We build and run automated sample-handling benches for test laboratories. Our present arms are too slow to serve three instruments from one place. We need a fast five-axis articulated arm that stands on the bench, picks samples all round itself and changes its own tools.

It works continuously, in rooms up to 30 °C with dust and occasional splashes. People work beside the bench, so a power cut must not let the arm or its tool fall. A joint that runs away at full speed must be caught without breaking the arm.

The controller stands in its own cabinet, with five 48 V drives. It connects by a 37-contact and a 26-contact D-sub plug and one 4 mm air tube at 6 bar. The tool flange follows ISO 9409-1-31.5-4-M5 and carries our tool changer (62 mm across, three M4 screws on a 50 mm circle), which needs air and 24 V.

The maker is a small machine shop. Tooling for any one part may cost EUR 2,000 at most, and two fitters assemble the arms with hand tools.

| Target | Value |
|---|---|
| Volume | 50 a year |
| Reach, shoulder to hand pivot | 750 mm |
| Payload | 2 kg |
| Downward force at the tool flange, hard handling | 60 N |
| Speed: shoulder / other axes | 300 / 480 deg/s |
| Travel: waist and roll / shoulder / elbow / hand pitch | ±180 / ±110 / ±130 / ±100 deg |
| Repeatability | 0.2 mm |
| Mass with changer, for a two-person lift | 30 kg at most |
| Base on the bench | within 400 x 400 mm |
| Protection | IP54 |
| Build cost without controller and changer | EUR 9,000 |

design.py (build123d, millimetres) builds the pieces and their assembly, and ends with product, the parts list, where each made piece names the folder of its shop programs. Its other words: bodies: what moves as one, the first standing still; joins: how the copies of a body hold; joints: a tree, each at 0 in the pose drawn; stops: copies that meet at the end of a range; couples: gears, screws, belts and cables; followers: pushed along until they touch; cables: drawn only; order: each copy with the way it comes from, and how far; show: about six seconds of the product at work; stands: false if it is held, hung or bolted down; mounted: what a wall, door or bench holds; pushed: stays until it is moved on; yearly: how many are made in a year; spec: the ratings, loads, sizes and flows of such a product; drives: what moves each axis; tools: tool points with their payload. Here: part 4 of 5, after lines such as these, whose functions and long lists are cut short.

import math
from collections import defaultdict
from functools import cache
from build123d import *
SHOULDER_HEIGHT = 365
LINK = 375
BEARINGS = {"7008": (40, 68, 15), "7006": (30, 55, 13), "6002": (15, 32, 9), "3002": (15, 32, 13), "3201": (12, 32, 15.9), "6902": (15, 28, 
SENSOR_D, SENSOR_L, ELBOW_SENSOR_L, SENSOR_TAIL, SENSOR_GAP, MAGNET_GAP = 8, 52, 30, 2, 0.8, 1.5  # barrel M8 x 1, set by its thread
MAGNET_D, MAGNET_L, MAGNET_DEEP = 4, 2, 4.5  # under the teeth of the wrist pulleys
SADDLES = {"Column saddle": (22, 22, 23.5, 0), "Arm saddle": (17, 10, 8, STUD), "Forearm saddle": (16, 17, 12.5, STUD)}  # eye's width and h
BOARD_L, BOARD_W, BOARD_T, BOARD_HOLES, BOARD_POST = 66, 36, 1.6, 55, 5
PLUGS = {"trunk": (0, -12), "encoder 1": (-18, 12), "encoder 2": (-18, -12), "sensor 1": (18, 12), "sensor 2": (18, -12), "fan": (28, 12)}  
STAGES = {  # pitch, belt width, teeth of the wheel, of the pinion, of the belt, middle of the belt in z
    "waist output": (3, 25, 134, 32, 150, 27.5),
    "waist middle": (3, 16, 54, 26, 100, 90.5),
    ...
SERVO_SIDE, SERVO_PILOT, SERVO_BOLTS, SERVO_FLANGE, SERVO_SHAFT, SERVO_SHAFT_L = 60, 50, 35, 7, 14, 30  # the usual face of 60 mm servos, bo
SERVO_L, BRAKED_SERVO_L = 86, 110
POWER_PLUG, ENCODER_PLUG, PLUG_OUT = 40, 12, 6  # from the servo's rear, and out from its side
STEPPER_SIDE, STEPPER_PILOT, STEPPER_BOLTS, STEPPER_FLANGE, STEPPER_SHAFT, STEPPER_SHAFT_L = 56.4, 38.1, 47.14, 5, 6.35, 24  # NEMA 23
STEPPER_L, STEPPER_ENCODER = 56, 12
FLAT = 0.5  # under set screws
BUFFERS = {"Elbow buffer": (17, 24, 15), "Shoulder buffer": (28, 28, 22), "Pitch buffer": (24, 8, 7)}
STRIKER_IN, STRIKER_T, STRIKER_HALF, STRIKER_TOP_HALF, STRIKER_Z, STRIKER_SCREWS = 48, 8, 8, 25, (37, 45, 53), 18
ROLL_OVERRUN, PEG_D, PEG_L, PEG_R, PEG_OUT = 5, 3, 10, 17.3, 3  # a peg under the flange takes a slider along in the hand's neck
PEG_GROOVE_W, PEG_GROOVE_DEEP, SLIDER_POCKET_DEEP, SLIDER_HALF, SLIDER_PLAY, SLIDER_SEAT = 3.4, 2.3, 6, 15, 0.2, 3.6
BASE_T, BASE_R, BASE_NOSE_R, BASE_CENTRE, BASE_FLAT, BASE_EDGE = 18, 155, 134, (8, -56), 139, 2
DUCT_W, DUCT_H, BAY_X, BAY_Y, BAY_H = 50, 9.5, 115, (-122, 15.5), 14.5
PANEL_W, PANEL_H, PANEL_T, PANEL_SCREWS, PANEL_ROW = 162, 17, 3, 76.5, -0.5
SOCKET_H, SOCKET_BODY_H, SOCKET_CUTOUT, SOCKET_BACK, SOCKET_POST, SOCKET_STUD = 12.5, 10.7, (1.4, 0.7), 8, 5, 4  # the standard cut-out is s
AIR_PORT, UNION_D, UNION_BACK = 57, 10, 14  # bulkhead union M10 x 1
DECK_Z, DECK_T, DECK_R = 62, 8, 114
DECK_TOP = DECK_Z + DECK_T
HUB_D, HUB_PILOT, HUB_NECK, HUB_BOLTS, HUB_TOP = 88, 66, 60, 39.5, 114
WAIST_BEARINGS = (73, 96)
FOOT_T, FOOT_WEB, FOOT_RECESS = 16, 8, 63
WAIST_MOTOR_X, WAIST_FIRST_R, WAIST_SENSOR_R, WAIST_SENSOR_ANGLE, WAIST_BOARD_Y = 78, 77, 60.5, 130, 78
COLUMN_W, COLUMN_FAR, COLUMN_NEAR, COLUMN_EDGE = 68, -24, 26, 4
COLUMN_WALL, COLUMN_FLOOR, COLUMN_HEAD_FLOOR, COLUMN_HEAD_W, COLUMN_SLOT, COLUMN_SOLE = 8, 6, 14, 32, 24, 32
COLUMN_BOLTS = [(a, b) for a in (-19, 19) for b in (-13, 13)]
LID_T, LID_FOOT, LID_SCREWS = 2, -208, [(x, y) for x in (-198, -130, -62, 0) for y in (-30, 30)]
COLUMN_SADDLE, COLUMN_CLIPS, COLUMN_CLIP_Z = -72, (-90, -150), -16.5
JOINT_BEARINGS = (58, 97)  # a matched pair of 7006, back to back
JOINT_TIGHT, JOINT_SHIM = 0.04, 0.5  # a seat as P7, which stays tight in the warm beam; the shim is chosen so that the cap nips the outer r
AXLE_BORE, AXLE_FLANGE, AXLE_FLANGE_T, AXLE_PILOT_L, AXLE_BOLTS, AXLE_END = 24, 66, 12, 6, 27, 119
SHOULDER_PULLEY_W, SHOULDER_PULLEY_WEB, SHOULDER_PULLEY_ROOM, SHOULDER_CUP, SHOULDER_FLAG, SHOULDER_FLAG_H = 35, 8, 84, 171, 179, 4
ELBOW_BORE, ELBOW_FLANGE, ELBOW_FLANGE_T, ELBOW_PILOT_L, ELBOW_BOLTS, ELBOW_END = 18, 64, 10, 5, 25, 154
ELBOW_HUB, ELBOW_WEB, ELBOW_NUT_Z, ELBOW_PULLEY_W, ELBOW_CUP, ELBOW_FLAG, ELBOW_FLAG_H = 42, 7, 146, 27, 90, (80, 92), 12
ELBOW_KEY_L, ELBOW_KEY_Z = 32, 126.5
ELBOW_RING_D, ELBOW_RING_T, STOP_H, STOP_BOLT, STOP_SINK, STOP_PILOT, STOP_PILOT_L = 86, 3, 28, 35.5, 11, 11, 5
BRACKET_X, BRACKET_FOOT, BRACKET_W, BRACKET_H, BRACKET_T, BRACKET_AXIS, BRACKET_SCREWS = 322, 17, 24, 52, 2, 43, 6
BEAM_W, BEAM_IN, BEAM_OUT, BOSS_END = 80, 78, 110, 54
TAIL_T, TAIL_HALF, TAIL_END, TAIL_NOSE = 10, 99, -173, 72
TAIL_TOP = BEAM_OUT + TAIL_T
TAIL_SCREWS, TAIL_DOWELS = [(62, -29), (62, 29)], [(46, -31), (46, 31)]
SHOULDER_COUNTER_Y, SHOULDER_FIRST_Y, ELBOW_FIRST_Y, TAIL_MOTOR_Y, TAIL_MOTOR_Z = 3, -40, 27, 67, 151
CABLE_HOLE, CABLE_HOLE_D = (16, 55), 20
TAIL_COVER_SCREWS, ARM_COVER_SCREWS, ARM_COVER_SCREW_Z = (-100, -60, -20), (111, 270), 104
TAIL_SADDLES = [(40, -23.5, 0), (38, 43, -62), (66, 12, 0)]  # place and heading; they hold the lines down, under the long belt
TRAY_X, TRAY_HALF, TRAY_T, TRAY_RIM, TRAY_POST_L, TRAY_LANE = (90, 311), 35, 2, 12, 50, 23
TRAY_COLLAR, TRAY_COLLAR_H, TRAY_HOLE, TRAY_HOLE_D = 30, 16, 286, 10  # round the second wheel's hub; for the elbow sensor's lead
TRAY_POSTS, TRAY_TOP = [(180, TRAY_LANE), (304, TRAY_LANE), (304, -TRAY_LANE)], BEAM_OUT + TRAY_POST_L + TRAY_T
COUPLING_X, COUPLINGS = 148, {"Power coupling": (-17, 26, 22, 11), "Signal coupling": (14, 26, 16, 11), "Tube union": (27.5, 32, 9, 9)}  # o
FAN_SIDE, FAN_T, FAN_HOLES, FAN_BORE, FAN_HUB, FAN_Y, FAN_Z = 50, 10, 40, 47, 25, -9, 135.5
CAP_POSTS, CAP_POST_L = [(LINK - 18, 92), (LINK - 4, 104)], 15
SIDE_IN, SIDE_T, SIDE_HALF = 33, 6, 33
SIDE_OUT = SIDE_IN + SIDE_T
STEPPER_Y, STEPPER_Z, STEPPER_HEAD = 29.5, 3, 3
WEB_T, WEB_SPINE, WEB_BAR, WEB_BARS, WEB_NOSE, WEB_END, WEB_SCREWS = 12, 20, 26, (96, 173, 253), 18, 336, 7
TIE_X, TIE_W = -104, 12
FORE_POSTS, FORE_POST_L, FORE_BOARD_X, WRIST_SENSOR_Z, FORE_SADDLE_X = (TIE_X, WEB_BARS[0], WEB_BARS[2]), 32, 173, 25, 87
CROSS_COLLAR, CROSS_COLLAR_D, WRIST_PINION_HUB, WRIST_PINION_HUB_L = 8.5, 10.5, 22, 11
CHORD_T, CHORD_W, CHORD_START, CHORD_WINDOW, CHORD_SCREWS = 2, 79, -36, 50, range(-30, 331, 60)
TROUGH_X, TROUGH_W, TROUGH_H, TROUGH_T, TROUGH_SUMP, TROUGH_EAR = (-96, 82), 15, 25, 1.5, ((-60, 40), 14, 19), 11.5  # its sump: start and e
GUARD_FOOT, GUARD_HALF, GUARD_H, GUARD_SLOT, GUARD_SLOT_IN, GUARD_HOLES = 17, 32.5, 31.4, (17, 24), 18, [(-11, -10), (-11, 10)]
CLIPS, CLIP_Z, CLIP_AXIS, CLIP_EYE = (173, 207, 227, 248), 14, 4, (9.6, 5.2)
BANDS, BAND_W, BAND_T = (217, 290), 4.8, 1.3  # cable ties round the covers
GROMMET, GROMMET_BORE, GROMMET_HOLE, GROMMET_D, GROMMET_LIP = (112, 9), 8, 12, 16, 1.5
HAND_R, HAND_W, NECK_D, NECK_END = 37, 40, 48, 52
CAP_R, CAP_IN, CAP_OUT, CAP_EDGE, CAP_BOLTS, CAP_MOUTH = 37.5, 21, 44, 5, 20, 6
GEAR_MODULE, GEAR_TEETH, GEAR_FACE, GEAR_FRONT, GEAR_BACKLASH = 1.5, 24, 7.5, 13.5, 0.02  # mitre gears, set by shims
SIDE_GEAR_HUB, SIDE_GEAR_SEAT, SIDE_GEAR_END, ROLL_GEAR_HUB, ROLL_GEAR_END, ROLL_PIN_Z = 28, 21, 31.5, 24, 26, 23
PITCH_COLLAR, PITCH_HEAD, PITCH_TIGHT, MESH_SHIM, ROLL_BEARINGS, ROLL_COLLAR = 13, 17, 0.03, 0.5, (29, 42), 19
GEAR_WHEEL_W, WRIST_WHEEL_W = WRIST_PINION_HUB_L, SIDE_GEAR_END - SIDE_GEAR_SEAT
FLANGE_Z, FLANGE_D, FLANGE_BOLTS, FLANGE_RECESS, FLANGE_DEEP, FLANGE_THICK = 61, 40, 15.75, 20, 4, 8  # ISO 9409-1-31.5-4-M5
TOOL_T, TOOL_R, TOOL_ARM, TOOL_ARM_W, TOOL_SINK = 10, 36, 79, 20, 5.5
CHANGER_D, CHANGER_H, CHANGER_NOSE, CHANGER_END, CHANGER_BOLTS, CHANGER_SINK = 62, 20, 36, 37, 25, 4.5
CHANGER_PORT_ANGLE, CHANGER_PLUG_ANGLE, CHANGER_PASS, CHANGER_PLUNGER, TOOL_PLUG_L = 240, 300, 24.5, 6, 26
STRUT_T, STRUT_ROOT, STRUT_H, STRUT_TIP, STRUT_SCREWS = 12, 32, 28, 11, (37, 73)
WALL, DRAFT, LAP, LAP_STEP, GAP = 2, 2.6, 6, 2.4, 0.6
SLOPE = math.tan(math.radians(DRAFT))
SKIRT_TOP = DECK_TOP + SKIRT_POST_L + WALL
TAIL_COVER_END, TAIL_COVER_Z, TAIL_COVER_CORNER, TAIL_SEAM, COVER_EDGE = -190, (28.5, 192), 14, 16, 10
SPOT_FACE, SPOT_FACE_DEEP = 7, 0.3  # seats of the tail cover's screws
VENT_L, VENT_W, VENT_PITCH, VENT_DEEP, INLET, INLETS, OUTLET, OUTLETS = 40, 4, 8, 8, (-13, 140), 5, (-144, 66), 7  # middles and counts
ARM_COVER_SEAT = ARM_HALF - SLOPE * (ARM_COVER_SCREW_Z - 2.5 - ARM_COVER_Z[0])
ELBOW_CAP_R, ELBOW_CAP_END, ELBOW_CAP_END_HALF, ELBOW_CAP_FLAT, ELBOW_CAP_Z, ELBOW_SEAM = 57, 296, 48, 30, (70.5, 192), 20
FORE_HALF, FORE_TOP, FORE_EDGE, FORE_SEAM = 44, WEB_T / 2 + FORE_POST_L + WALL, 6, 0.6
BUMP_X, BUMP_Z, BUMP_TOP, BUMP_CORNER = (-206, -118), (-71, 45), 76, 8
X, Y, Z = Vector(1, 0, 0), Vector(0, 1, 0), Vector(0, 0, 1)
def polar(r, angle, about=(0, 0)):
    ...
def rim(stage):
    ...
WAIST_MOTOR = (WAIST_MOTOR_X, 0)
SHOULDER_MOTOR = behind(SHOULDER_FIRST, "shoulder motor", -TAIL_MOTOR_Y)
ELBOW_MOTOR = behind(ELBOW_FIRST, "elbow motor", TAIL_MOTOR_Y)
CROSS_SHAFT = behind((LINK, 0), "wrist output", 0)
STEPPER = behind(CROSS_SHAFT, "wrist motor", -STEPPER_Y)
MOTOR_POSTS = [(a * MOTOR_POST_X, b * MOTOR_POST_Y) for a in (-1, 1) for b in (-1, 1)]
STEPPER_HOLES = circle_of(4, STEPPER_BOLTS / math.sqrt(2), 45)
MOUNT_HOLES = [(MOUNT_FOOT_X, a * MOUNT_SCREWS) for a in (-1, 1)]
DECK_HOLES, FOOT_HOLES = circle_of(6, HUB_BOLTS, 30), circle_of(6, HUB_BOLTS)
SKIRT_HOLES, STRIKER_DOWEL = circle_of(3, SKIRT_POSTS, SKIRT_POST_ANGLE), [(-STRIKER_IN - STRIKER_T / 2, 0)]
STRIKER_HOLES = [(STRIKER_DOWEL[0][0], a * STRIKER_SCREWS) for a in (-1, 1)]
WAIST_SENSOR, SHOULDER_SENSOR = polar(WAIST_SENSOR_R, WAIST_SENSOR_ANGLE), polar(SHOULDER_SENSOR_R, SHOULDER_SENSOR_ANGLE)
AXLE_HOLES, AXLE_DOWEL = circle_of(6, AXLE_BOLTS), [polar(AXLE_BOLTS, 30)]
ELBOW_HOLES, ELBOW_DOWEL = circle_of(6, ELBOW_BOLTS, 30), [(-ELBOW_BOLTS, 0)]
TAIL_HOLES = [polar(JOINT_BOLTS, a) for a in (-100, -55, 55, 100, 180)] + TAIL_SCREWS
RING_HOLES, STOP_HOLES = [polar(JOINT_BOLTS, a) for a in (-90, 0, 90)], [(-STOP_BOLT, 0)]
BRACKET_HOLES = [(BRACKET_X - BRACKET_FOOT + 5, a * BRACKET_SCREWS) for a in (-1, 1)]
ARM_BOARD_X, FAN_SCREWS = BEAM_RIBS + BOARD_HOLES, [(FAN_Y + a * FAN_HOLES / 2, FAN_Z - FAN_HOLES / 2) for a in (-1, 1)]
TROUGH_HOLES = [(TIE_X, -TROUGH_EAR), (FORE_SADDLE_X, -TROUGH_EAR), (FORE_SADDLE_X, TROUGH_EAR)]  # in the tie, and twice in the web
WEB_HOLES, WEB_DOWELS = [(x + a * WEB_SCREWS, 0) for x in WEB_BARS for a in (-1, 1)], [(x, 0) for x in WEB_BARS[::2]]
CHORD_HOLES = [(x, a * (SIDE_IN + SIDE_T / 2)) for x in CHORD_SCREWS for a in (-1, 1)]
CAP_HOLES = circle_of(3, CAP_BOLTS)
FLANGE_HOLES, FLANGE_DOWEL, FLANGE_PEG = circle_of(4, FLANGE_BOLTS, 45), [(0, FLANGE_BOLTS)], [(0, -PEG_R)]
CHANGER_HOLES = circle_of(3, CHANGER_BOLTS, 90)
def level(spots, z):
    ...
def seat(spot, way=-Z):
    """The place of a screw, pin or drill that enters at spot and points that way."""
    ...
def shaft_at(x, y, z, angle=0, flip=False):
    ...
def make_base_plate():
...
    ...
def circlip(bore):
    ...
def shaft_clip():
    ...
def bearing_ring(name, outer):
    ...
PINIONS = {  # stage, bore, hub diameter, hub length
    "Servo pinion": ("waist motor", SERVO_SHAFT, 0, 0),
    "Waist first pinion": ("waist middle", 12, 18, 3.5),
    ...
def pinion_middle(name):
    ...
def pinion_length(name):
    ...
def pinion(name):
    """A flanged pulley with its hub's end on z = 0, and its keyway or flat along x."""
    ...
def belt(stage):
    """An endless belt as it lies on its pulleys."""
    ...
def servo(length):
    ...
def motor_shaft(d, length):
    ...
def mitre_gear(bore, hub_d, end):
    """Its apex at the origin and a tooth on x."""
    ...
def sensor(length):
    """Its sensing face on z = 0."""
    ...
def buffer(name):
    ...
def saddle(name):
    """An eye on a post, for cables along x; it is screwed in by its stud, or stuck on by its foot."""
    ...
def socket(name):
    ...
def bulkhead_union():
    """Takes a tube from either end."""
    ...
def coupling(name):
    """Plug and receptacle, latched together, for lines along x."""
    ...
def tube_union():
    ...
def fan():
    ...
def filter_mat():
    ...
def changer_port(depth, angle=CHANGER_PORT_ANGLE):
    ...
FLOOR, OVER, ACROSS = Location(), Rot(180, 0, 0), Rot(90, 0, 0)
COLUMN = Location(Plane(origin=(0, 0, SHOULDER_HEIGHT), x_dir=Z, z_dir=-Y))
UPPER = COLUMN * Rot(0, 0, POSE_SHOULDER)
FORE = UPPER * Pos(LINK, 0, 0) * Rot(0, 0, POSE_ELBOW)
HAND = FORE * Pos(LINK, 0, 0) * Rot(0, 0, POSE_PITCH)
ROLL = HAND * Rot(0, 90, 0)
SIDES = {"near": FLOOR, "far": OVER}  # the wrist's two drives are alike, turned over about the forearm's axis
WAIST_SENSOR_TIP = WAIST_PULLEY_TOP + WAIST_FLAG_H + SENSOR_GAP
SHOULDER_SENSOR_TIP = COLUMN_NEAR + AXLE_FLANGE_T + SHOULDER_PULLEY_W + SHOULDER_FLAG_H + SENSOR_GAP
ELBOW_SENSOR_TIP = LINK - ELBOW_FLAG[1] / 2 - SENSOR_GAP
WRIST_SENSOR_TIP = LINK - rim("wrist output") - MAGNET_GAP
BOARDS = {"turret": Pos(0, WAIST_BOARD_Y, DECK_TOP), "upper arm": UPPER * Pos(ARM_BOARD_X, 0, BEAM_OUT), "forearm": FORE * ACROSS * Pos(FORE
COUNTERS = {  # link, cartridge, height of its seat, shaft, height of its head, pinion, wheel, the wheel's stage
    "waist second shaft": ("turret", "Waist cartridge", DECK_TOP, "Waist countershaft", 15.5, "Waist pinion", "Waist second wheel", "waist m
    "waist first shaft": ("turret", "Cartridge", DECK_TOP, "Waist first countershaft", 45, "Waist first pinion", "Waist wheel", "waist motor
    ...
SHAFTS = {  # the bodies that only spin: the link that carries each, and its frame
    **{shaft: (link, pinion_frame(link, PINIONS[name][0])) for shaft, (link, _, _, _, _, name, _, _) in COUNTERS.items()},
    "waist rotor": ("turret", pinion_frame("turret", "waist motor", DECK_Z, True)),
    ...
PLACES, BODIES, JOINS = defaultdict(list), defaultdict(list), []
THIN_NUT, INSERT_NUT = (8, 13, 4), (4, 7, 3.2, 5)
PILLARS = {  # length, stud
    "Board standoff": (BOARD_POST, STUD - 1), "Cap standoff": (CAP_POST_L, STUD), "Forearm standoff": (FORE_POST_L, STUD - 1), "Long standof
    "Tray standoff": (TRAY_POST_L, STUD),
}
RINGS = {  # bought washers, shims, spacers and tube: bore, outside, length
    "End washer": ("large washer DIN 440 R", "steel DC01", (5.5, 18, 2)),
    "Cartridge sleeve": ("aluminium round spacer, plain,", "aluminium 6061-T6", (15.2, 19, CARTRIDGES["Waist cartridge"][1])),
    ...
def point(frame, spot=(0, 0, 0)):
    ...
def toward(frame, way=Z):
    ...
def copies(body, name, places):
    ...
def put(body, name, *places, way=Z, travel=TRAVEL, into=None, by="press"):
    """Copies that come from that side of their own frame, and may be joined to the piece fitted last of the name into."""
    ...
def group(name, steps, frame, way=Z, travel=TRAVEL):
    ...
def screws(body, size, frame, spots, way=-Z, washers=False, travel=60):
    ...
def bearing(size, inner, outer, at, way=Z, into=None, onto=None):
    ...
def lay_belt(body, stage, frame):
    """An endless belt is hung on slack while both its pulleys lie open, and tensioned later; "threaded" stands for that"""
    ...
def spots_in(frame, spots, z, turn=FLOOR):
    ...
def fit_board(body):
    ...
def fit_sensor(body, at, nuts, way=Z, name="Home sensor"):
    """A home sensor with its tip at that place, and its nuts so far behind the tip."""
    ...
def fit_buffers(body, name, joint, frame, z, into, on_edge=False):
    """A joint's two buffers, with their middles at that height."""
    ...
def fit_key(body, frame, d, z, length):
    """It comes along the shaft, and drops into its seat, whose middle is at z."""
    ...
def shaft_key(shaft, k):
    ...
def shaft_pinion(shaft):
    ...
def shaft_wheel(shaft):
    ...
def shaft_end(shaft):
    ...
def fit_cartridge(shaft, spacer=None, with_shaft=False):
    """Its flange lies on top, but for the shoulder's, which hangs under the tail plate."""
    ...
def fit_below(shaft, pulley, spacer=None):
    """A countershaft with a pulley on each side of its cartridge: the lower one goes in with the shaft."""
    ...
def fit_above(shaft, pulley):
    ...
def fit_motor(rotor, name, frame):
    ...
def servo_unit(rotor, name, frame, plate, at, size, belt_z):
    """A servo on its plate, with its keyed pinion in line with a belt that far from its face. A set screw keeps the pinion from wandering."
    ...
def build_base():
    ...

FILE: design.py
def build_turret():
    low, high = WAIST_BEARINGS
    width, motor, tip = BEARINGS["7008"][2], Pos(*WAIST_MOTOR, DECK_Z), WAIST_SENSOR_TIP
    drive = servo_unit("waist rotor", "Servo", motor * Rot(0, 0, 90) * OVER, "Motor plate", motor * OVER, "ISO4762 M5x12", DECK_Z - STAGES["waist motor"][5])
    deck = (
        put("turret", "Deck", FLOOR)
        + put("turret", "Striker", Location(Plane(origin=(-STRIKER_IN - STRIKER_T, 0, 0), x_dir=Y, z_dir=X)), way=-Y)
        + put("turret", "Dowel 5x16", Pos(*STRIKER_DOWEL[0], DECK_TOP - 16), into="Deck")
        + screws("turret", "ISO4762 M5x16", FLOOR, level(STRIKER_HOLES, DECK_TOP))
        + put("turret", "Waist hub", FLOOR)
        + screws("turret", "ISO4762 M5x20", FLOOR, level(DECK_HOLES, DECK_Z), Z)
        + bearing("7008", "base", "turret", Pos(0, 0, low), into="Waist hub")
        + put("turret", "Waist spacer", Pos(0, 0, low + width))
        + put("base", "Waist inner spacer", Pos(0, 0, low + width))
        + bearing("7008", "base", "turret", Pos(0, 0, high), into="Waist hub")
        + fit_sensor("turret", Pos(*WAIST_SENSOR, tip) * Rot(0, 0, WAIST_SENSOR_ANGLE + 30), [DECK_TOP - tip])
        + group("waist motor", drive, FLOOR, X)
        + screws("turret", "ISO4762 M5x14", motor, level(MOTOR_POSTS, DECK_T), washers=True, travel=25)
        + fit_below("waist first shaft", shaft_wheel)
        + fit_above("waist first shaft", shaft_pinion)
        + lay_belt("turret", "waist motor", FLOOR)
        + fit_below("waist second shaft", shaft_pinion, "Cartridge sleeve")
        + fit_above("waist second shaft", shaft_wheel)
        + lay_belt("turret", "waist middle", FLOOR)
        + fit_board("turret")
        + put("turret", "Long standoff", *spots_in(FLOOR, SKIRT_HOLES, DECK_TOP))
    )
    column = put("turret", "Column", COLUMN) + put("turret", "Column foot", FLOOR, way=-Z) + screws("turret", "ISO10642 M6x20", FLOOR, level(COLUMN_BOLTS, HUB_TOP + FOOT_T - FOOT_WEB), Z)
    column += put("turret", "Column saddle", COLUMN * Pos(COLUMN_SADDLE, 0, COLUMN_NEAR - COLUMN_FLOOR) * OVER, into="Column", by="glue")
    column += put("turret", "Hose clip", *[COLUMN * seat((x, COLUMN_WALL - COLUMN_W / 2, COLUMN_CLIP_Z), -Y) for x in COLUMN_CLIPS], travel=20, into="Column", by="glue")
    pulley = COLUMN * Pos(0, 0, COLUMN_NEAR + AXLE_FLANGE_T)
    return (
        lay_belt("turret", "waist output", FLOOR)
        + group("deck", deck, FLOOR)
        + put("base", "Locknut KM8", Pos(0, 0, high + width))
        + group("column", column, FLOOR)
        + screws("turret", "ISO4762 M5x25", FLOOR, level(FOOT_HOLES, HUB_TOP + FOOT_T), travel=280)
        + put("turret", "Skirt", FLOOR, travel=400)
        + screws("turret", "ISO7380 M3x8", FLOOR, level(SKIRT_HOLES, SKIRT_TOP))
        + put("turret", "Dowel 5x30", COLUMN * Pos(*AXLE_DOWEL[0], COLUMN_NEAR - 11), into="Column")
        + put("turret", "Shoulder axle", COLUMN)
        + put("turret", "Shoulder pulley", pulley)
        + screws("turret", "ISO4762 M6x35", pulley, level(AXLE_HOLES, SHOULDER_PULLEY_WEB))
        + fit_buffers("turret", "Shoulder buffer", "shoulder", COLUMN, BOSS_END + 0.5 + BUFFERS["Shoulder buffer"][2] / 2, "Shoulder pulley")
    )


def build_upper_arm():
    link, width, tip = "upper arm", BEARINGS["7006"][2], SHOULDER_SENSOR_TIP
    elbow = UPPER * Pos(LINK, 0, 0)
    beam = put(link, "Beam", UPPER)
    for inner, joint in (("turret", UPPER), ("forearm", elbow)):
        beam += put(link, "Joint shim", joint * Pos(0, 0, JOINT_BEARINGS[0] - JOINT_SHIM))
        beam += bearing("7006", inner, link, joint * Pos(0, 0, JOINT_BEARINGS[0]), into="Beam")
        beam += put(link, "Joint spacer", joint * Pos(0, 0, JOINT_BEARINGS[0] + width))
        beam += put(inner, "Joint inner spacer", joint * Pos(0, 0, JOINT_BEARINGS[0] + width))
        beam += bearing("7006", inner, link, joint * Pos(0, 0, JOINT_BEARINGS[1]), into="Beam")
    beam += (
        put(link, "Elbow stop", elbow * Pos(0, 0, BEAM_OUT))
        + screws(link, "ISO10642 M4x12", elbow, level(RING_HOLES, BEAM_OUT + ELBOW_RING_T))
        + screws(link, "ISO4762 M6x35", elbow, level(STOP_HOLES, BEAM_OUT + STOP_H - STOP_SINK))
        + fit_buffers(link, "Elbow buffer", "elbow", elbow, BEAM_OUT + STOP_H - BUFFERS["Elbow buffer"][1] / 2, "Elbow stop", True)
        + put(link, "Sensor bracket", UPPER * Pos(BRACKET_X, 0, BEAM_OUT))
        + screws(link, "ISO4762 M4x10", UPPER, level(BRACKET_HOLES, BEAM_OUT + BRACKET_T))
        + fit_cartridge("elbow second shaft", with_shaft=True)
        + shaft_key("elbow second shaft", 0)
        + fit_board(link)
        + put(link, "Dowel 5x16", *spots_in(UPPER, TAIL_DOWELS, BEAM_OUT - 9), into="Beam")
        + put(link, "Tray standoff", *spots_in(UPPER, TRAY_POSTS, BEAM_OUT))
    )
    for side in (-1, 1):
        beam += put(link, "Cap standoff", *[UPPER * seat((x, side * BEAM_W / 2, z), Y * -side) for x, z in CAP_POSTS])
    tail = put(link, "Tail plate", UPPER) + fit_below("shoulder second shaft", shaft_pinion, "Countershaft spacer")
    for axis, spot in (("shoulder", SHOULDER_MOTOR), ("elbow", ELBOW_MOTOR)):
        face = UPPER * Pos(*spot, TAIL_MOTOR_Z)
        tail += group(f"{axis} motor", servo_unit(f"{axis} rotor", "Braked servo", face, "Motor mount", face, "ISO4762 M5x14", STAGES[f"{axis} motor"][5] - TAIL_MOTOR_Z), UPPER, -X)
        tail += screws(link, "ISO4762 M5x20", face, level(MOUNT_HOLES, BEAM_OUT - TAIL_MOTOR_Z), Z, True, 80)
    tail += put(link, "Fan", UPPER * seat((TAIL_END, FAN_Y, FAN_Z), X)) + screws(link, "ISO7380 M3x16", UPPER, [(TAIL_END - FAN_T, *spot) for spot in FAN_SCREWS], X)
    tail += put(link, "Arm saddle", *[UPPER * shaft_at(x, y, TAIL_TOP, heading) for x, y, heading in TAIL_SADDLES])
    steps = (
        lay_belt(link, "shoulder output", UPPER)
        + group("beam", beam, UPPER)
        + put("turret", "Locknut KM6", COLUMN * Pos(0, 0, BEAM_OUT))
        + group("tail", tail, UPPER)
        + screws(link, "ISO4762 M5x20", UPPER, level(TAIL_HOLES, TAIL_TOP), travel=90)
        + fit_sensor(link, UPPER * Pos(*SHOULDER_SENSOR, tip), [TAIL_TOP - tip])
    )
    for shaft in ("shoulder first shaft", "elbow first shaft"):
        steps += fit_cartridge(shaft, with_shaft=True) + shaft_key(shaft, 0) + shaft_pinion(shaft)
    return steps + fit_above("shoulder second shaft", shaft_wheel) + lay_belt(link, "shoulder middle", UPPER)


def close_drives():
    """The belts of the upper arm go on from the lowest to the highest, each before the wheel that would shut it out."""
    link, reach = "upper arm", ELBOW_SENSOR_TIP - BRACKET_X
    eye = UPPER * seat((ELBOW_SENSOR_TIP, 0, BEAM_OUT + BRACKET_AXIS), X)
    steps = (
        shaft_pinion("elbow second shaft")
        + lay_belt(link, "elbow output", UPPER)
        + put(link, "Elbow sensor", eye, travel=30)
        + put(link, "Sensor nut", eye * Pos(0, 0, reach + BRACKET_T), travel=30)
        + put(link, "Sensor nut", eye * Pos(0, 0, reach - THIN_NUT[2]), way=-Z, travel=15)
    )
    for shaft in ("elbow second shaft", "elbow first shaft", "shoulder first shaft"):
        steps += shaft_wheel(shaft) + shaft_end(shaft) + lay_belt(link, COUNTERS[shaft][7], UPPER)
    steps += put(link, "Cable tray", UPPER * Pos(0, 0, TRAY_TOP - TRAY_T)) + put(link, "Arm saddle", *spots_in(UPPER, TRAY_POSTS, TRAY_TOP))
    for name, (y, *_) in COUPLINGS.items():
        steps += put(link, name, UPPER * Pos(COUPLING_X, y, TRAY_TOP), into="Cable tray", by="glue")
    return steps


def build_hand():
    low, high = ROLL_BEARINGS
    width = BEARINGS["6902"][2]
    flange = (
        put("flange", "Tool flange", ROLL)
        + put("flange", "Roll peg", ROLL * Pos(*FLANGE_PEG[0], FLANGE_Z - FLANGE_THICK - PEG_OUT), into="Tool flange")
        + put("flange", "Dowel 5x16", PLATE * Pos(*FLANGE_DOWEL[0], 1 - FLANGE_THICK), into="Tool flange")
    )
    steps = (
        put("hand", "Hand", ROLL)
        + put("flange", "Roll gear", ROLL, way=X)
        + put("flange", "Roll shim", ROLL * Pos(0, 0, ROLL_GEAR_END))
        + bearing("6902", "flange", "hand", ROLL * Pos(0, 0, low), into="Hand")
        + put("hand", "Roll spacer", ROLL * Pos(0, 0, low + width))
        + put("flange", "Roll sleeve", ROLL * Pos(0, 0, low + width))
        + bearing("6902", "flange", "hand", ROLL * Pos(0, 0, high), into="Hand")
        + put("hand", "Circlip 28", ROLL * Pos(0, 0, high + width))
        + put("roll slider", "Roll slider", ROLL * Pos(0, 0, NECK_END - SLIDER_POCKET_DEEP))
        + group("tool flange", flange, ROLL)
        + put("flange", "Spring pin", ROLL * seat((-ROLL_GEAR_HUB / 2, 0, ROLL_PIN_Z), -X), into="Roll gear")
        + put("hand", "Pitch shaft", HAND, way=-Z, into="Hand")
    )
    for side, turn in SIDES.items():
        gear, width = f"{side} side gear", BEARINGS["6800"][2]
        frame = SHAFTS[gear][1]
        pulley = frame * Pos(0, 0, SIDE_GEAR_SEAT)
        steps += put("hand", "Mesh shim", frame * Pos(0, 0, GEAR_FRONT - MESH_SHIM))
        steps += group(gear, (
            put(gear, "Side gear", frame)
            + put(gear, "Wrist pulley", pulley, into="Side gear", by="glue")
            + screws(gear, "ISO4026 M4x12", pulley, [(SIDE_GEAR_HUB / 2 - FLAT + 12, 0, WRIST_WHEEL_W / 2)], -X)
            + put(gear, "Magnet", pulley * seat((MAGNET_DEEP - rim("wrist output"), 0, WRIST_WHEEL_W / 2), X), travel=20, into="Wrist pulley", by="glue")
            + bearing("6800", "hand", gear, frame * Pos(0, 0, GEAR_FRONT), -Z)
            + put("hand", "Gear spacer", frame * Pos(0, 0, GEAR_FRONT + width))
            + bearing("6800", "hand", gear, frame * Pos(0, 0, SIDE_GEAR_END - width))
        ), frame)
        steps += put("hand", "Pitch shim", frame * Pos(0, 0, SIDE_GEAR_END))
    return [{"group": "hand", "steps": steps}, {"put": ["@hand"], "path": [toward(FORE, move) for move in ((5.5, 0, 0), (0, 0, -7), (40, 0, 0), (0, 0, -100))]}]


def build_forearm():
    link, width = "forearm", BEARINGS["688"][2]
    web, cross = FORE * ACROSS, FORE * Pos(*CROSS_SHAFT, 0)
    tip = WRIST_SENSOR_TIP
    spine = put(link, "Web", web)
    for side in (-1, 1):
        spine += fit_sensor(link, FORE * seat((tip, 0, side * WRIST_SENSOR_Z), X), [tip - WEB_END - THIN_NUT[2]], -Z, "Wrist sensor")
    for turn in SIDES.values():
        guard = FORE * turn * ACROSS * Pos(WEB_END, 0, WEB_T / 2)
        spine += put(link, "Wrist guard", guard) + screws(link, "ISO7380 M3x6", guard, level(GUARD_HOLES, BRACKET_T))
        _, high, thick = BUFFERS["Pitch buffer"]
        spine += put(link, "Pitch buffer", guard * Location(Plane(origin=(thick / 2, 0, GUARD_H - high / 2), x_dir=Y, z_dir=X)), travel=20, into="Wrist guard", by="glue")
        spine += put(link, "Dowel 4x16", *spots_in(FORE * turn, WEB_DOWELS, SIDE_OUT - 16), into="Web")
    spine += fit_board(link)
    trough = web * Pos(0, 0, WEB_T / 2)
    guide = put(link, "Cable trough", trough, way=-Y) + screws(link, "ISO7380 M3x8", trough, level(TROUGH_HOLES, TROUGH_T)) + put(link, "Forearm saddle", trough * Pos(FORE_SADDLE_X, 0, TROUGH_T))
    drives = {}
    for side in SIDES:
        shaft = f"{side} wrist countershaft"
        frame, length = SHAFTS[shaft][1] * Pos(0, 0, CROSS_COLLAR), pinion_length("Wrist pinion")
        wheel = frame * Pos(0, 0, WRIST_PINION_HUB_L - GEAR_WHEEL_W)
        drives[side] = group(shaft, (
            put(shaft, "Wrist pinion", frame)
            + put(shaft, "Wrist wheel", wheel, way=-Z, into="Wrist pinion", by="glue")
            + screws(shaft, "ISO4026 M4x12", wheel, [(WRIST_PINION_HUB / 2 - FLAT + 12, 0, GEAR_WHEEL_W / 2)], -X)
            + bearing("688", link, shaft, frame, -Z)
            + put(link, "Cross sleeve", frame * Pos(0, 0, width))
            + bearing("688", link, shaft, frame * Pos(0, 0, length - width))
        ), frame) + put(link, "Cross shim", frame * Pos(0, 0, length))
    steps = (
        put(link, "Side plate", FORE)
        + put(link, "Elbow shaft", FORE)
        + put(link, "Dowel 4x16", FORE * Pos(*ELBOW_DOWEL[0], SIDE_IN), into="Elbow shaft")
        + screws(link, "ISO4762 M5x16", FORE, level(ELBOW_HOLES, SIDE_IN), Z)
        + put(link, "Tie", web * Pos(TIE_X, 0, 0), way=-Y)
        + lay_belt(link, "wrist output", FORE)
        + group("web", spine, FORE, -Z)
        + build_hand()
        + group("cross shaft", put(link, "Cross shaft", cross) + drives["near"], FORE, -Z)
        + lay_belt(link, "wrist motor", FORE)
        + guide
        + drives["far"]
        + lay_belt(link, "wrist motor", FORE * OVER)
        + lay_belt(link, "wrist output", FORE * OVER)
        + put(link, "Side plate", FORE * OVER)
    )
    for side, turn in SIDES.items():
        frame, rotor = FORE * turn, f"{side} stepper rotor"
        face, wrist = frame * Pos(*STEPPER, STEPPER_Z), frame * Pos(LINK, 0, 0)
        pulley = SHAFTS[rotor][1] * Pos(0, 0, STAGES["wrist motor"][5] - STEPPER_Z + pinion_middle("Stepper pinion")) * OVER
        motor = fit_motor(rotor, "Stepper", face) + put(rotor, "Stepper pinion", pulley, way=-Z)
        motor += screws(rotor, "ISO4026 M3x4", pulley, [(STEPPER_SHAFT / 2 - FLAT + 4, 0, PINIONS["Stepper pinion"][3] / 2)], -X)
        steps += (
            screws(link, "ISO7380 M4x16", frame, level(WEB_HOLES + [(TIE_X, 0), CROSS_SHAFT], SIDE_OUT))
            + bearing("6900", "hand", link, wrist * Pos(0, 0, SIDE_IN))
            + put(link, "Stepper spacer", *spots_in(face, STEPPER_HOLES, 0), way=-Z)
            + group(f"{side} stepper", motor, frame, -Z)
            + screws(link, "ISO7380 M4x45", face, level(STEPPER_HOLES, SIDE_OUT - STEPPER_HEAD - STEPPER_Z))
            + put(link, "Nut M4", *spots_in(face, STEPPER_HOLES, -STEPPER_FLANGE, OVER), travel=80)
            + put(link, "Wrist cap", wrist)
            + screws(link, "ISO7380 M3x10", wrist, level(CAP_HOLES, CAP_OUT))
            + put(link, "Forearm standoff", *spots_in(frame * ACROSS, [(x, 0) for x in FORE_POSTS], WEB_T / 2))
        )
    for frame in [FORE * turn * ACROSS for turn in SIDES.values()]:
        steps += put(link, "Chord", frame) + screws(link, "ISO7380 M3x8", frame, level(CHORD_HOLES, SIDE_HALF + CHORD_T))
    return (
        group("forearm", steps, FORE, -Z)
        + fit_key(link, FORE, BEARINGS["7006"][0], ELBOW_KEY_Z, ELBOW_KEY_L)
        + put(link, "Elbow pulley", FORE)
        + put(link, "Locknut KM6", FORE * Pos(0, 0, ELBOW_NUT_Z))
    )


def build_covers():
    link = "upper arm"
    steps = put("turret", "Column lid", COLUMN * Pos(0, 0, COLUMN_FAR - LID_T), way=-Z) + screws("turret", "ISO7380 M3x8", COLUMN, level(LID_SCREWS, COLUMN_FAR - LID_T), Z)
    for half, turn in zip(("top", "bottom"), SIDES.values()):
        frame = FORE * turn * ACROSS
        steps += put("forearm", f"Forearm cover {half}", frame, travel=80) + screws("forearm", "ISO7380 M3x8", frame, [(x, 0, FORE_TOP) for x in FORE_POSTS], travel=30)
    steps += put("forearm", "Grommet", FORE * ACROSS * Pos(*GROMMET, FORE_TOP), travel=20)
    steps += put("forearm", "Hose clip", *spots_in(FORE * ACROSS, [(x, CLIP_Z) for x in CLIPS], FORE_TOP), into="Forearm cover top", by="glue")
    bands = copies("forearm", "Cable tie", [FORE * ACROSS * Pos(x, 0, 0) for x in BANDS])
    JOINS.extend([band, "Forearm cover top-1", "tie"] for band in bands)
    steps += [{"put": bands, "in_place": "tied"}]
    steps += put(link, "Arm cover", UPPER)
    for side, half in ((1, "front"), (-1, "back")):
        way, cover = Y * -side, put(link, f"Tail cover {half}", UPPER)
        if side < 0:
            wall = UPPER * Pos(TAIL_COVER_END + SLOPE * (TAIL_SEAM - INLET[0]), *INLET) * Rot(0, 0, DRAFT) * Location(Plane.YZ.offset(WALL))
            cover += put(link, "Filter mat", wall, travel=20, into="Tail cover back", by="glue")
        steps += (
            screws(link, "ISO7380 M3x8", UPPER, [(x, side * ARM_COVER_SEAT, ARM_COVER_SCREW_Z) for x in ARM_COVER_SCREWS], way)
            + [{"group": f"{half} cover", "steps": cover}, {"put": [f"@{half} cover"], "path": [toward(UPPER, move) for move in ((0, 60 * side, 0), (6, 6 * side, 0), (0, 70 * side, 0))]}]
            + screws(link, "ISO7380 M3x8", UPPER, [(x, side * (TAIL_HALF + WALL - SPOT_FACE_DEEP), BEAM_OUT + TAIL_T / 2) for x in TAIL_COVER_SCREWS], way)
            + put(link, f"Elbow cap {half}", UPPER, way=-way, travel=120)
            + screws(link, "ISO7380 M3x8", UPPER, [(x, side * ELBOW_CAP_R, z) for x, z in CAP_POSTS], way)
        )
    return steps


PLATE = ROLL * Pos(0, 0, FLANGE_Z)
CHANGER = PLATE * Pos(0, 0, TOOL_T)
CHANGER_PORT, CHANGER_PLUG = [CHANGER * seat(changer_port(1.5, angle), Vector(*polar(-1, angle))) for angle in (CHANGER_PORT_ANGLE, CHANGER_PLUG_ANGLE)]
STRUT = CHANGER * Location(Plane(origin=(0, 0, 0), x_dir=-Y, z_dir=-X))


def build_tool():
    plate = put("flange", "Tool plate", PLATE) + put("flange", "Hose strut", STRUT, way=Y) + screws("flange", "ISO10642 M4x16", PLATE, [(0, -y, 0) for y in STRUT_SCREWS], Z)
    return (
        group("tool plate", plate, PLATE)
        + screws("flange", "ISO4762 M5x12", PLATE, level(FLANGE_HOLES, TOOL_T - TOOL_SINK))
        + put("flange", "Tool changer", CHANGER)
        + screws("flange", "ISO4762 M4x25", CHANGER, level(CHANGER_HOLES, CHANGER_H - CHANGER_SINK))
        + put("flange", "Air fitting", CHANGER_PORT)
        + put("flange", "Tool plug", CHANGER_PLUG)
    )


ORDER = build_base() + build_turret() + build_upper_arm() + build_forearm() + close_drives() + build_covers() + build_tool()


BEND, LANE, DUCT_Z, DUCT_GAP, LEAD = 3.3, 2.2, 5.7, 0.4, 3
BLACK, GREY = "black rubber", "grey plastic"


def corners(body, frame, *spots, bend=BEND):
    return [(body, point(frame, spot), bend) for spot in spots]


def cable(d, finish, path):
    """A cable along corners, each rounded to a radius of so many diameters."""
    through = [[path[0][0], path[0][1], path[1][1] - path[0][1]]]
    for (_, before, _), (body, here, bend), (_, after, _) in zip(path, path[1:], path[2:]):
        enter, leave = (here - before).normalized(), (after - here).normalized()
        back = bend * d * math.tan(math.radians(enter.get_angle(leave)) / 2)
        through += [[body, here - enter * back, enter], [body, here + leave * back, leave]] if back > 0.5 else [[body, here, leave]]
    through.append([path[-1][0], path[-1][1], path[-1][1] - path[-2][1]])
    return {"d": d, "finish": finish, "through": [[body, [round(v, 2) for v in at], [round(v, 3) for v in way.normalized()]] for body, at, way in through]}


TRUNKS = {  # side by side in the duct: diameter, finish, y at the socket, place in the bundle
    "far stepper": (3.5, BLACK, -115, (4.6, -7.6)),
    "near stepper": (3.5, BLACK, -110, (-4.6, -7.6)),
    "tool wires": (3, GREY, -103, (4.6, -3.2)),
    "shoulder motor": (5.5, BLACK, -92, (0, -5.7)),
    "elbow motor": (5.5, BLACK, -80, (0, 0)),
    "waist motor": (5, BLACK, -69, (-5.5, 6.2)),
    "wrist signals": (4, GREY, -42, (5, 1)),
    "arm signals": (4, GREY, -35, (-5, 1.4)),
    "waist signals": (4, GREY, -28, (-0.5, 6.2)),
    "air": (4, "clear", BASE_CENTRE[1] + AIR_PORT, (-5, -2.8)),
}
FOREARM_LINES = {  # column and row in the first saddle; coupling, and place in it; lane on the tray; row and column in the elbow's shaft
    "near stepper": ((-3, 1), ("Power coupling", -7), -TRAY_LANE - 3.7, (1, -2)),
    "far stepper": ((-1, 1), ("Power coupling", 0), -TRAY_LANE, (-1, -2)),
    "tool wires": ((1, -1), ("Power coupling", 7), 3.5 - TRAY_LANE, (1, 0)),
    "wrist signals": ((1, 1), ("Signal coupling", 0), TRAY_LANE - LANE, (-1, 2)),
    "air": ((3, 1), ("Tube union", 0), TRAY_LANE + LANE, (1, 2)),
}
HARNESS_Z, OVER_TRAY_Z, UNDER_TAIL_Z = TAIL_TOP + SADDLES["Arm saddle"][2], TRAY_TOP + SADDLES["Arm saddle"][2], 88


def trunk(name, path):
    return cable(*TRUNKS[name][:2], path)


def to_turret(name):
    """From the sockets through the duct and up the waist spindle; the bundle twists from there to the column's saddle."""
    d, _, socket_y, place = TRUNKS[name]
    widths = [line[0] + DUCT_GAP for line in TRUNKS.values()]
    lane, tube = sum(widths[: list(TRUNKS).index(name)]) + (d + DUCT_GAP - sum(widths)) / 2, name == "air"
    start = (BASE_FLAT + PANEL_T - (UNION_BACK if tube else SOCKET_BACK), socket_y, BASE_T / 2 + PANEL_ROW)
    bay = (BAY_X + 5, socket_y + (0 if tube else 0.25 * (lane - socket_y)), DUCT_Z)
    duct = [(x, lane, DUCT_Z) for x in (73 + 0.25 * (lane + DUCT_W / 2), 42)]
    return corners("base", FLOOR, start, bay, *duct, (*place, DUCT_Z), (*place, 32)) + corners("turret", FLOOR, (*place, HUB_TOP + 6))


def back_down(name, x, top, side):
    """The waist's own lines go up through the column's saddle with the rest, and come back through the clips in its corner."""
    corner = (COLUMN_W / 2 - COLUMN_WALL - CLIP_AXIS, -COLUMN_CLIP_Z + side * (LANE + 0.1))
    saddle_z, clip_z = SHOULDER_HEIGHT + COLUMN_SADDLE, SHOULDER_HEIGHT + COLUMN_CLIPS[-1]
    return to_turret(name) + corners("turret", FLOOR, (x, 10.5, saddle_z - 6), (x, 10.5, top), (*corner, top), (*corner, clip_z - 12), bend=3.12)


def to_upper_arm(name, z):
    a, b = TRUNKS[name][3]
    return to_turret(name) + corners("turret", COLUMN, (b + 3, -a, -5 - b), (b + 3, -a, COLUMN_NEAR)) + corners("upper arm", COLUMN, (b + 3, -a, AXLE_END - 14), (b + 3, -a, z))


def in_saddle(k, column, row=0, half=9):
    """Straight through a saddle of the tail plate."""
    x, y, heading = TAIL_SADDLES[k]
    return corners("upper arm", UPPER * shaft_at(x, y, HARNESS_Z + LANE * row, heading), *[(a * half, 0.95 * LANE * column, 0) for a in (-1, 1)])


def at_coupling(name, *sides):
    """Corners before and behind a line's coupling, so far from its face; negative toward the shoulder."""
    piece, across = FOREARM_LINES[name][1]
    y, length, _, _ = COUPLINGS[piece]
    return corners("upper arm", UPPER, *[(COUPLING_X + math.copysign(length / 2, side) + side, y + across, TRAY_TOP + 4.5) for side in sides])


def to_tray(name):
    """Under the long belt, and up beside it, outside its loop."""
    column, row = FOREARM_LINES[name][0]
    ramp = corners("upper arm", UPPER, (TRAY_X[0] - 9 - row, TAIL_SADDLES[0][1] + 0.95 * LANE * column, OVER_TRAY_Z - 2.5 + LANE * row))
    return to_upper_arm(name, HARNESS_Z + LANE * row) + in_saddle(0, column, row, 10 - row) + ramp + at_coupling(name, -9, -0.001)


def to_forearm(name, z):
    """From its coupling along the tray, over the elbow's pulley and down its shaft to that height in the trough."""
    _, _, lane, (row, column) = FOREARM_LINES[name]
    bore, high = (LINK + LANE * row, LANE * column), OVER_TRAY_Z + LANE * row
    along = corners("upper arm", UPPER, (TRAY_POSTS[0][0] + (-4 if lane > 0 else 20), lane, OVER_TRAY_Z - 2), (316, lane, OVER_TRAY_Z), (350, bore[1], high), (*bore, high), (*bore, ELBOW_END - 8))
    return at_coupling(name, 0.001, 5) + along + corners("forearm", UPPER, (*bore, SIDE_IN), (*bore, z))


def plug(body, name, *spots):
    """The last corners of a lead to a board's socket: spots, then down from the height of the last."""
    return corners(body, BOARDS[body], *spots, (*PLUGS[name], spots[-1][2]), (*PLUGS[name], BOARD_POST + BOARD_T))


def turret_leads():
    power, encoder = [(WAIST_MOTOR_X - 8, SERVO_SIDE / 2 + PLUG_OUT, DECK_Z + SERVO_L - z) for z in (POWER_PLUG, ENCODER_PLUG)]
    exit_z = HUB_TOP + FOOT_T + 9
    return [
        trunk("waist motor", back_down("waist motor", -8.4, 320, 1) + corners("turret", FLOOR, (5, 14, 176), (5, 14, exit_z + 4), (16, 47, exit_z + 4), (48, 40, power[2]), power)),
        trunk("waist signals", back_down("waist signals", -3.5, 313, -1) + corners("turret", FLOOR, (-1, 15, 176), (-1, 15, exit_z), (-5, 46, exit_z), (-3, 52, 118), (0, 66, 100), (0, 66, DECK_TOP + BOARD_POST + BOARD_T))),
        cable(LEAD, GREY, corners("turret", FLOOR, encoder, (48, *encoder[1:]), (44, 48, 128), (30, 52, 104)) + plug("turret", "encoder 1", (8, 4, 26))),
        cable(LEAD, GREY, corners("turret", FLOOR, (*WAIST_SENSOR, WAIST_SENSOR_TIP + SENSOR_L), (*WAIST_SENSOR, 109), (-28, 60, 104)) + plug("turret", "sensor 1", (-10, 0, 20))),
    ]

def upper_arm_leads():
    link, low = "upper arm", HARNESS_Z - BEAM_OUT
    power_z, encoder_z = [TAIL_MOTOR_Z - BRAKED_SERVO_L + z for z in (POWER_PLUG, ENCODER_PLUG)]
    (hole_x, hole_y), eye, edge = CABLE_HOLE, (ELBOW_SENSOR_TIP - ELBOW_SENSOR_L, 0, BEAM_OUT + BRACKET_AXIS), TRAY_T + 2 - TRAY_HALF
    over_sensor = corners(link, UPPER, (*SHOULDER_SENSOR, SHOULDER_SENSOR_TIP + SENSOR_L), (*SHOULDER_SENSOR, 143), (20, 72, HARNESS_Z + 4))
    over_tray = corners(link, UPPER, eye, (TRAY_HOLE, *eye[1:]), (TRAY_HOLE, 0, 174), (252, edge, 174), (210, edge, TRAY_TOP + 2), (TRAY_X[0] - 8, edge, TRAY_TOP + 2), (TRAY_X[0] - 8, edge, HARNESS_Z))
    fan_x, fan_y = TAIL_END - FAN_T / 2, FAN_Y + FAN_SIDE / 2
    under_tail = corners(link, UPPER, (fan_x, fan_y, 118), (fan_x, 28, 118), (fan_x, 28, 98), (-100, 28, 98), (-40, 52, 102), (hole_x - 4, hole_y + 5, 102), (hole_x - 4, hole_y + 5, HARNESS_Z + 4))
    leads = [
        *[trunk(name, to_tray(name)) for name in FOREARM_LINES],
        trunk("arm signals", to_upper_arm("arm signals", HARNESS_Z - LANE) + in_saddle(0, 3, -1) + plug(link, "trunk", (-35, -17, low + 2.5))),
        cable(LEAD, GREY, over_sensor + in_saddle(1, 2) + in_saddle(2, 2, half=11)[:1] + plug(link, "sensor 1", (0, 16, low))),
        cable(LEAD, GREY, over_tray + plug(link, "sensor 2", (-5, -24, low))),
        cable(2.5, BLACK, under_tail + in_saddle(1, -2) + in_saddle(2, -2, half=14)[:1] + plug(link, "fan", (12, 6, low))),
    ]
    for k, (axis, (x, y), side) in enumerate((("elbow", ELBOW_MOTOR, 1), ("shoulder", SHOULDER_MOTOR, -1)), 1):
        face, thick, thin = x + SERVO_SIDE / 2 + 2 * PLUG_OUT - 1, (hole_x, side * (hole_y - 2)), (hole_x + 2, side * (hole_y + 6))
        down = corners(link, UPPER, (*thick, HARNESS_Z + 2), (*thick, UNDER_TAIL_Z), (-62, y, UNDER_TAIL_Z), (-88, y, power_z), (face, y, power_z))
        leads.append(trunk(f"{axis} motor", to_upper_arm(f"{axis} motor", HARNESS_Z + 2) + down))
        y += 6 * side
        up = corners(link, UPPER, (face, y, encoder_z), (face + 12, y, encoder_z), (face + 12, y, UNDER_TAIL_Z + 8), (*thin, UNDER_TAIL_Z + 8), (*thin, HARNESS_Z))
        held = in_saddle(1, 0, half=4) + in_saddle(2, 0, half=12)[:1] if side > 0 else in_saddle(0, -1, -1, 11)
        leads.append(cable(LEAD, GREY, up + held + plug(link, f"encoder {k}", (-36, 13 * side, low))))
    return leads


def forearm_leads():
    """In the trough past belts and wheels; behind the tie each stepper's leads keep to the side that no belt takes."""
    link, (x, y), wall, post = "forearm", STEPPER, TROUGH_W / 2 - TROUGH_T - 2.2, 5.6
    top, rear, plug_z = STEPPER_SIDE / 2 + 5 - y, STEPPER_L + STEPPER_ENCODER / 2 - STEPPER_Z, STEPPER_L - STEPPER_Z - 18.5
    past_tie = lambda y, gap: [(-64, y, -wall), (TROUGH_X[0] + 2, y, -wall), (TIE_X + 1, y, -post), (gap, y, -post)]
    near_gap, far_gap, end = BUMP_X[1] - 12, BUMP_X[1] - 8, WRIST_SENSOR_TIP - SENSOR_L
    from_saddle = lambda y, side: [(TROUGH_X[1] + 1, y, side * wall), (FORE_SADDLE_X + 6, y, side * post)]
    leads = [
        trunk("near stepper", to_forearm("near stepper", -wall) + corners(link, FORE, *past_tie(-14.5, near_gap), (near_gap, -top, -post), (x, -top, -post), (x, -top, -plug_z))),
        trunk("far stepper", to_forearm("far stepper", -wall) + corners(link, FORE, *past_tie(-10.5, far_gap), (near_gap, 20, 10), (near_gap, top, 10), (x, top, 10), (x, top, plug_z))),
        trunk("wrist signals", to_forearm("wrist signals", -wall) + corners(link, FORE, (45, -17, -wall), *from_saddle(-17, -1)) + plug(link, "trunk", (-35, -6, 22))),
    ]
    for k, side, lane, gap in ((1, 1, -22.5, near_gap), (2, -1, -18.5, far_gap)):
        path = corners(link, FORE, *from_saddle(-25.5, side)[::-1], (-20, -26, side * wall), *past_tie(lane, gap), (near_gap, side * (y - 24), -side * rear), (x + 7, side * (y - 24), -side * rear))
        leads.append(cable(LEAD, GREY, plug(link, f"encoder {k}", (-50, 6 * side, 22))[::-1] + path))
        leads.append(cable(LEAD, GREY, corners(link, FORE, *[(end - back, 0, side * WRIST_SENSOR_Z) for back in (0, 12)]) + plug(link, f"sensor {k}", (97, 10 * side, 20))))
    for name, lane, z, side, port, out in (("air", -20.5, -2, -1, CHANGER_PORT, 16.5), ("tool wires", -15.5, -3, 1, CHANGER_PLUG, TOOL_PLUG_L)):
        (x, across), apart, clip_y = GROMMET, 1.8 * side, -FORE_TOP - CLIP_AXIS
        inside = [(45 + 10 * side, lane, wall), *from_saddle(lane, 1), (x + apart, lane, across), (x + apart, clip_y - 13 + apart, across)]
        path = to_forearm(name, z) + corners(link, FORE, *inside, (160, clip_y, CLIP_Z - apart), (CLIPS[-1] + 12, clip_y, CLIP_Z - apart))
        beside = 0 if name == "air" else 3.6
        path += corners(link, FORE, (295, -78 + beside, 40 - beside), (345 - beside, -20, 66 - beside), bend=6 * 4 / TRUNKS[name][0])
        path += corners("flange", ROLL, (-62, 32, 48 - beside), (-40, -40, 50 - beside), (-12, -92, 50 - beside), (-12 + beside, -140, 105), (-30 if name == "air" else 30, -90, 130), bend=6.5 * 4 / TRUNKS[name][0])
        leads.append(trunk(name, path + corners("flange", port, (0, 0, out + 23.5), (0, 0, out))))
    return leads


if __name__ == "__main__":
    assembly = Compound(children=[
        *[at * make_socket_panel() for at in PLACES["Socket panel"]],  # Socket panel
        *[at * socket("Motor socket") for at in PLACES["Motor socket"]],  # Motor socket
        *[at * standoff(*PILLARS["Socket post"]) for at in PLACES["Socket post"]],  # Socket post
        *[at * socket("Signal socket") for at in PLACES["Signal socket"]],  # Signal socket
        *[at * bulkhead_union() for at in PLACES["Bulkhead union"]],  # Bulkhead union
        *[at * make_base_plate() for at in PLACES["Base plate"]],  # Base plate
        *[at * make_duct_lid() for at in PLACES["Duct lid"]],  # Duct lid
        *[at * make_waist_spindle() for at in PLACES["Waist spindle"]],  # Waist spindle
        *[at * washer(*RINGS["Spindle liner"][2]) for at in PLACES["Spindle liner"]],  # Spindle liner
        *[at * make_waist_pulley() for at in PLACES["Waist pulley"]],  # Waist pulley
        *[at * make_waist_buffer() for at in PLACES["Waist buffer"]],  # Waist buffer
        *[at * make_stop_ring() for at in PLACES["Stop ring"]],  # Stop ring
        *[at * shaft_clip() for at in PLACES["Shaft circlip"]],  # Shaft circlip
        *[at * make_deck() for at in PLACES["Deck"]],  # Deck
        *[at * make_striker() for at in PLACES["Striker"]],  # Striker
        *[at * make_waist_hub() for at in PLACES["Waist hub"]],  # Waist hub
        *[at * bearing_ring("7008", False) for at in PLACES["Bearing 7008 inner ring"]],  # Bearing 7008 inner ring
        *[at * bearing_ring("7008", True) for at in PLACES["Bearing 7008 outer ring"]],  # Bearing 7008 outer ring
        *[at * make_waist_spacer() for at in PLACES["Waist spacer"]],  # Waist spacer
        *[at * make_waist_inner_spacer() for at in PLACES["Waist inner spacer"]],  # Waist inner spacer
        *[at * sensor(SENSOR_L) for at in PLACES["Home sensor"]],  # Home sensor
        *[at * nut(*THIN_NUT) for at in PLACES["Sensor nut"]],  # Sensor nut
        *[at * servo(SERVO_L) for at in PLACES["Servo"]],  # Servo
        *[at * motor_shaft(SERVO_SHAFT, SERVO_SHAFT_L) for at in PLACES["Servo shaft"]],  # Servo shaft
        *[at * make_motor_plate() for at in PLACES["Motor plate"]],  # Motor plate
        *[at * pinion("Servo pinion") for at in PLACES["Servo pinion"]],  # Servo pinion
        *[at * make_cartridge() for at in PLACES["Cartridge"]],  # Cartridge
        *[at * bearing_ring("3201", False) for at in PLACES["Bearing 3201 inner ring"]],  # Bearing 3201 inner ring
        *[at * bearing_ring("3201", True) for at in PLACES["Bearing 3201 outer ring"]],  # Bearing 3201 outer ring
        *[at * make_waist_cartridge() for at in PLACES["Waist cartridge"]],  # Waist cartridge
        *[at * bearing_ring("6002", False) for at in PLACES["Bearing 6002 inner ring"]],  # Bearing 6002 inner ring
        *[at * bearing_ring("6002", True) for at in PLACES["Bearing 6002 outer ring"]],  # Bearing 6002 outer ring
        *[at * washer(*RINGS["Cartridge sleeve"][2]) for at in PLACES["Cartridge sleeve"]],  # Cartridge sleeve
        *[at * make_countershaft_spacer() for at in PLACES["Countershaft spacer"]],  # Countershaft spacer
        *[at * circlip(32) for at in PLACES["Circlip 32"]],  # Circlip 32
        *[at * make_first_countershaft() for at in PLACES["First countershaft"]],  # First countershaft
        *[at * make_waist_first_countershaft() for at in PLACES["Waist first countershaft"]],  # Waist first countershaft
        *[at * make_waist_countershaft() for at in PLACES["Waist countershaft"]],  # Waist countershaft
        *[at * pinion("Waist first pinion") for at in PLACES["Waist first pinion"]],  # Waist first pinion
        *[at * pinion("Waist pinion") for at in PLACES["Waist pinion"]],  # Waist pinion
        *[at * make_waist_wheel() for at in PLACES["Waist wheel"]],  # Waist wheel
        *[at * make_waist_second_wheel() for at in PLACES["Waist second wheel"]],  # Waist second wheel
        *[at * washer(*RINGS["End washer"][2]) for at in PLACES["End washer"]],  # End washer
        *[at * belt("waist motor") for at in PLACES["Waist motor belt"]],  # Waist motor belt
        *[at * belt("waist middle") for at in PLACES["Waist middle belt"]],  # Waist middle belt
        *[at * standoff(*PILLARS["Board standoff"]) for at in PLACES["Board standoff"]],  # Board standoff
        *[at * make_junction_board() for at in PLACES["Junction board"]],  # Junction board
        *[at * standoff(*PILLARS["Long standoff"]) for at in PLACES["Long standoff"]],  # Long standoff
        *[at * make_column() for at in PLACES["Column"]],  # Column
        *[at * make_column_foot() for at in PLACES["Column foot"]],  # Column foot
        *[at * saddle("Column saddle") for at in PLACES["Column saddle"]],  # Column saddle
        *[at * belt("waist output") for at in PLACES["Waist output belt"]],  # Waist output belt
        *[at * locknut(40) for at in PLACES["Locknut KM8"]],  # Locknut KM8
        *[at * make_skirt() for at in PLACES["Skirt"]],  # Skirt
        *[at * make_shoulder_axle() for at in PLACES["Shoulder axle"]],  # Shoulder axle
        *[at * make_shoulder_pulley() for at in PLACES["Shoulder pulley"]],  # Shoulder pulley
        *[at * buffer("Shoulder buffer") for at in PLACES["Shoulder buffer"]],  # Shoulder buffer
        *[at * make_beam() for at in PLACES["Beam"]],  # Beam
        *[at * washer(*RINGS["Joint shim"][2]) for at in PLACES["Joint shim"]],  # Joint shim
        *[at * bearing_ring("7006", False) for at in PLACES["Bearing 7006 inner ring"]],  # Bearing 7006 inner ring
        *[at * bearing_ring("7006", True) for at in PLACES["Bearing 7006 outer ring"]],  # Bearing 7006 outer ring
        *[at * make_joint_spacer() for at in PLACES["Joint spacer"]],  # Joint spacer
        *[at * make_joint_inner_spacer() for at in PLACES["Joint inner spacer"]],  # Joint inner spacer
        *[at * make_elbow_stop() for at in PLACES["Elbow stop"]],  # Elbow stop
        *[at * buffer("Elbow buffer") for at in PLACES["Elbow buffer"]],  # Elbow buffer
        *[at * make_sensor_bracket() for at in PLACES["Sensor bracket"]],  # Sensor bracket
        *[at * sensor(ELBOW_SENSOR_L) for at in PLACES["Elbow sensor"]],  # Elbow sensor
        *[at * make_elbow_cartridge() for at in PLACES["Elbow cartridge"]],  # Elbow cartridge
        *[at * bearing_ring("3002", False) for at in PLACES["Bearing 3002 inner ring"]],  # Bearing 3002 inner ring
        *[at * bearing_ring("3002", True) for at in PLACES["Bearing 3002 outer ring"]],  # Bearing 3002 outer ring
        *[at * saddle("Arm saddle") for at in PLACES["Arm saddle"]],  # Arm saddle
        *[at * standoff(*PILLARS["Tray standoff"]) for at in PLACES["Tray standoff"]],  # Tray standoff
        *[at * make_cable_tray() for at in PLACES["Cable tray"]],  # Cable tray
        *[at * coupling("Power coupling") for at in PLACES["Power coupling"]],  # Power coupling
        *[at * coupling("Signal coupling") for at in PLACES["Signal coupling"]],  # Signal coupling
        *[at * tube_union() for at in PLACES["Tube union"]],  # Tube union
        *[at * fan() for at in PLACES["Fan"]],  # Fan
        *[at * filter_mat() for at in PLACES["Filter mat"]],  # Filter mat
        *[at * standoff(*PILLARS["Cap standoff"]) for at in PLACES["Cap standoff"]],  # Cap standoff
        *[at * make_tail_plate() for at in PLACES["Tail plate"]],  # Tail plate
        *[at * make_motor_mount() for at in PLACES["Motor mount"]],  # Motor mount
        *[at * make_shoulder_cartridge() for at in PLACES["Shoulder cartridge"]],  # Shoulder cartridge
        *[at * servo(BRAKED_SERVO_L) for at in PLACES["Braked servo"]],  # Braked servo
        *[at * motor_shaft(SERVO_SHAFT, SERVO_SHAFT_L) for at in PLACES["Braked servo shaft"]],  # Braked servo shaft
        *[at * make_shoulder_countershaft() for at in PLACES["Shoulder countershaft"]],  # Shoulder countershaft
        *[at * pinion("Shoulder pinion") for at in PLACES["Shoulder pinion"]],  # Shoulder pinion
        *[at * make_shoulder_second_wheel() for at in PLACES["Shoulder second wheel"]],  # Shoulder second wheel
        *[at * make_shoulder_first_wheel() for at in PLACES["Shoulder first wheel"]],  # Shoulder first wheel
        *[at * pinion("Counter pinion") for at in PLACES["Counter pinion"]],  # Counter pinion
        *[at * belt("shoulder middle") for at in PLACES["Shoulder middle belt"]],  # Shoulder middle belt
        *[at * belt("shoulder motor") for at in PLACES["Shoulder motor belt"]],  # Shoulder motor belt
        *[at * make_elbow_countershaft() for at in PLACES["Elbow countershaft"]],  # Elbow countershaft
        *[at * make_elbow_wheel() for at in PLACES["Elbow wheel"]],  # Elbow wheel
        *[at * make_elbow_second_wheel() for at in PLACES["Elbow second wheel"]],  # Elbow second wheel
        *[at * pinion("Elbow first pinion") for at in PLACES["Elbow first pinion"]],  # Elbow first pinion
        *[at * pinion("Elbow pinion") for at in PLACES["Elbow pinion"]],  # Elbow pinion
        *[at * belt("elbow middle") for at in PLACES["Elbow middle belt"]],  # Elbow middle belt
        *[at * belt("elbow motor") for at in PLACES["Elbow motor belt"]],  # Elbow motor belt
        *[at * belt("shoulder output") for at in PLACES["Shoulder output belt"]],  # Shoulder output belt
        *[at * locknut(30) for at in PLACES["Locknut KM6"]],  # Locknut KM6
        *[at * make_web() for at in PLACES["Web"]],  # Web
        *[at * sensor(SENSOR_L) for at in PLACES["Wrist sensor"]],  # Wrist sensor
        *[at * make_wrist_guard() for at in PLACES["Wrist guard"]],  # Wrist guard
        *[at * buffer("Pitch buffer") for at in PLACES["Pitch buffer"]],  # Pitch buffer
        *[at * saddle("Forearm saddle") for at in PLACES["Forearm saddle"]],  # Forearm saddle
        *[at * make_cross_shaft() for at in PLACES["Cross shaft"]],  # Cross shaft
        *[at * pinion("Wrist pinion") for at in PLACES["Wrist pinion"]],  # Wrist pinion
        *[at * make_wrist_wheel() for at in PLACES["Wrist wheel"]],  # Wrist wheel
        *[at * bearing_ring("688", False) for at in PLACES["Bearing 688 inner ring"]],  # Bearing 688 inner ring
        *[at * bearing_ring("688", True) for at in PLACES["Bearing 688 outer ring"]],  # Bearing 688 outer ring
        *[at * washer(*RINGS["Cross sleeve"][2]) for at in PLACES["Cross sleeve"]],  # Cross sleeve
        *[at * washer(*RINGS["Cross shim"][2]) for at in PLACES["Cross shim"]],  # Cross shim
        *[at * make_side_plate() for at in PLACES["Side plate"]],  # Side plate
        *[at * make_elbow_shaft() for at in PLACES["Elbow shaft"]],  # Elbow shaft
        *[at * make_tie() for at in PLACES["Tie"]],  # Tie
        *[at * make_hand() for at in PLACES["Hand"]],  # Hand
        *[at * mitre_gear(BEARINGS["6902"][0], ROLL_GEAR_HUB, ROLL_GEAR_END) for at in PLACES["Roll gear"]],  # Roll gear
        *[at * washer(*RINGS["Roll shim"][2]) for at in PLACES["Roll shim"]],  # Roll shim
        *[at * bearing_ring("6902", False) for at in PLACES["Bearing 6902 inner ring"]],  # Bearing 6902 inner ring
        *[at * bearing_ring("6902", True) for at in PLACES["Bearing 6902 outer ring"]],  # Bearing 6902 outer ring
        *[at * make_roll_spacer() for at in PLACES["Roll spacer"]],  # Roll spacer
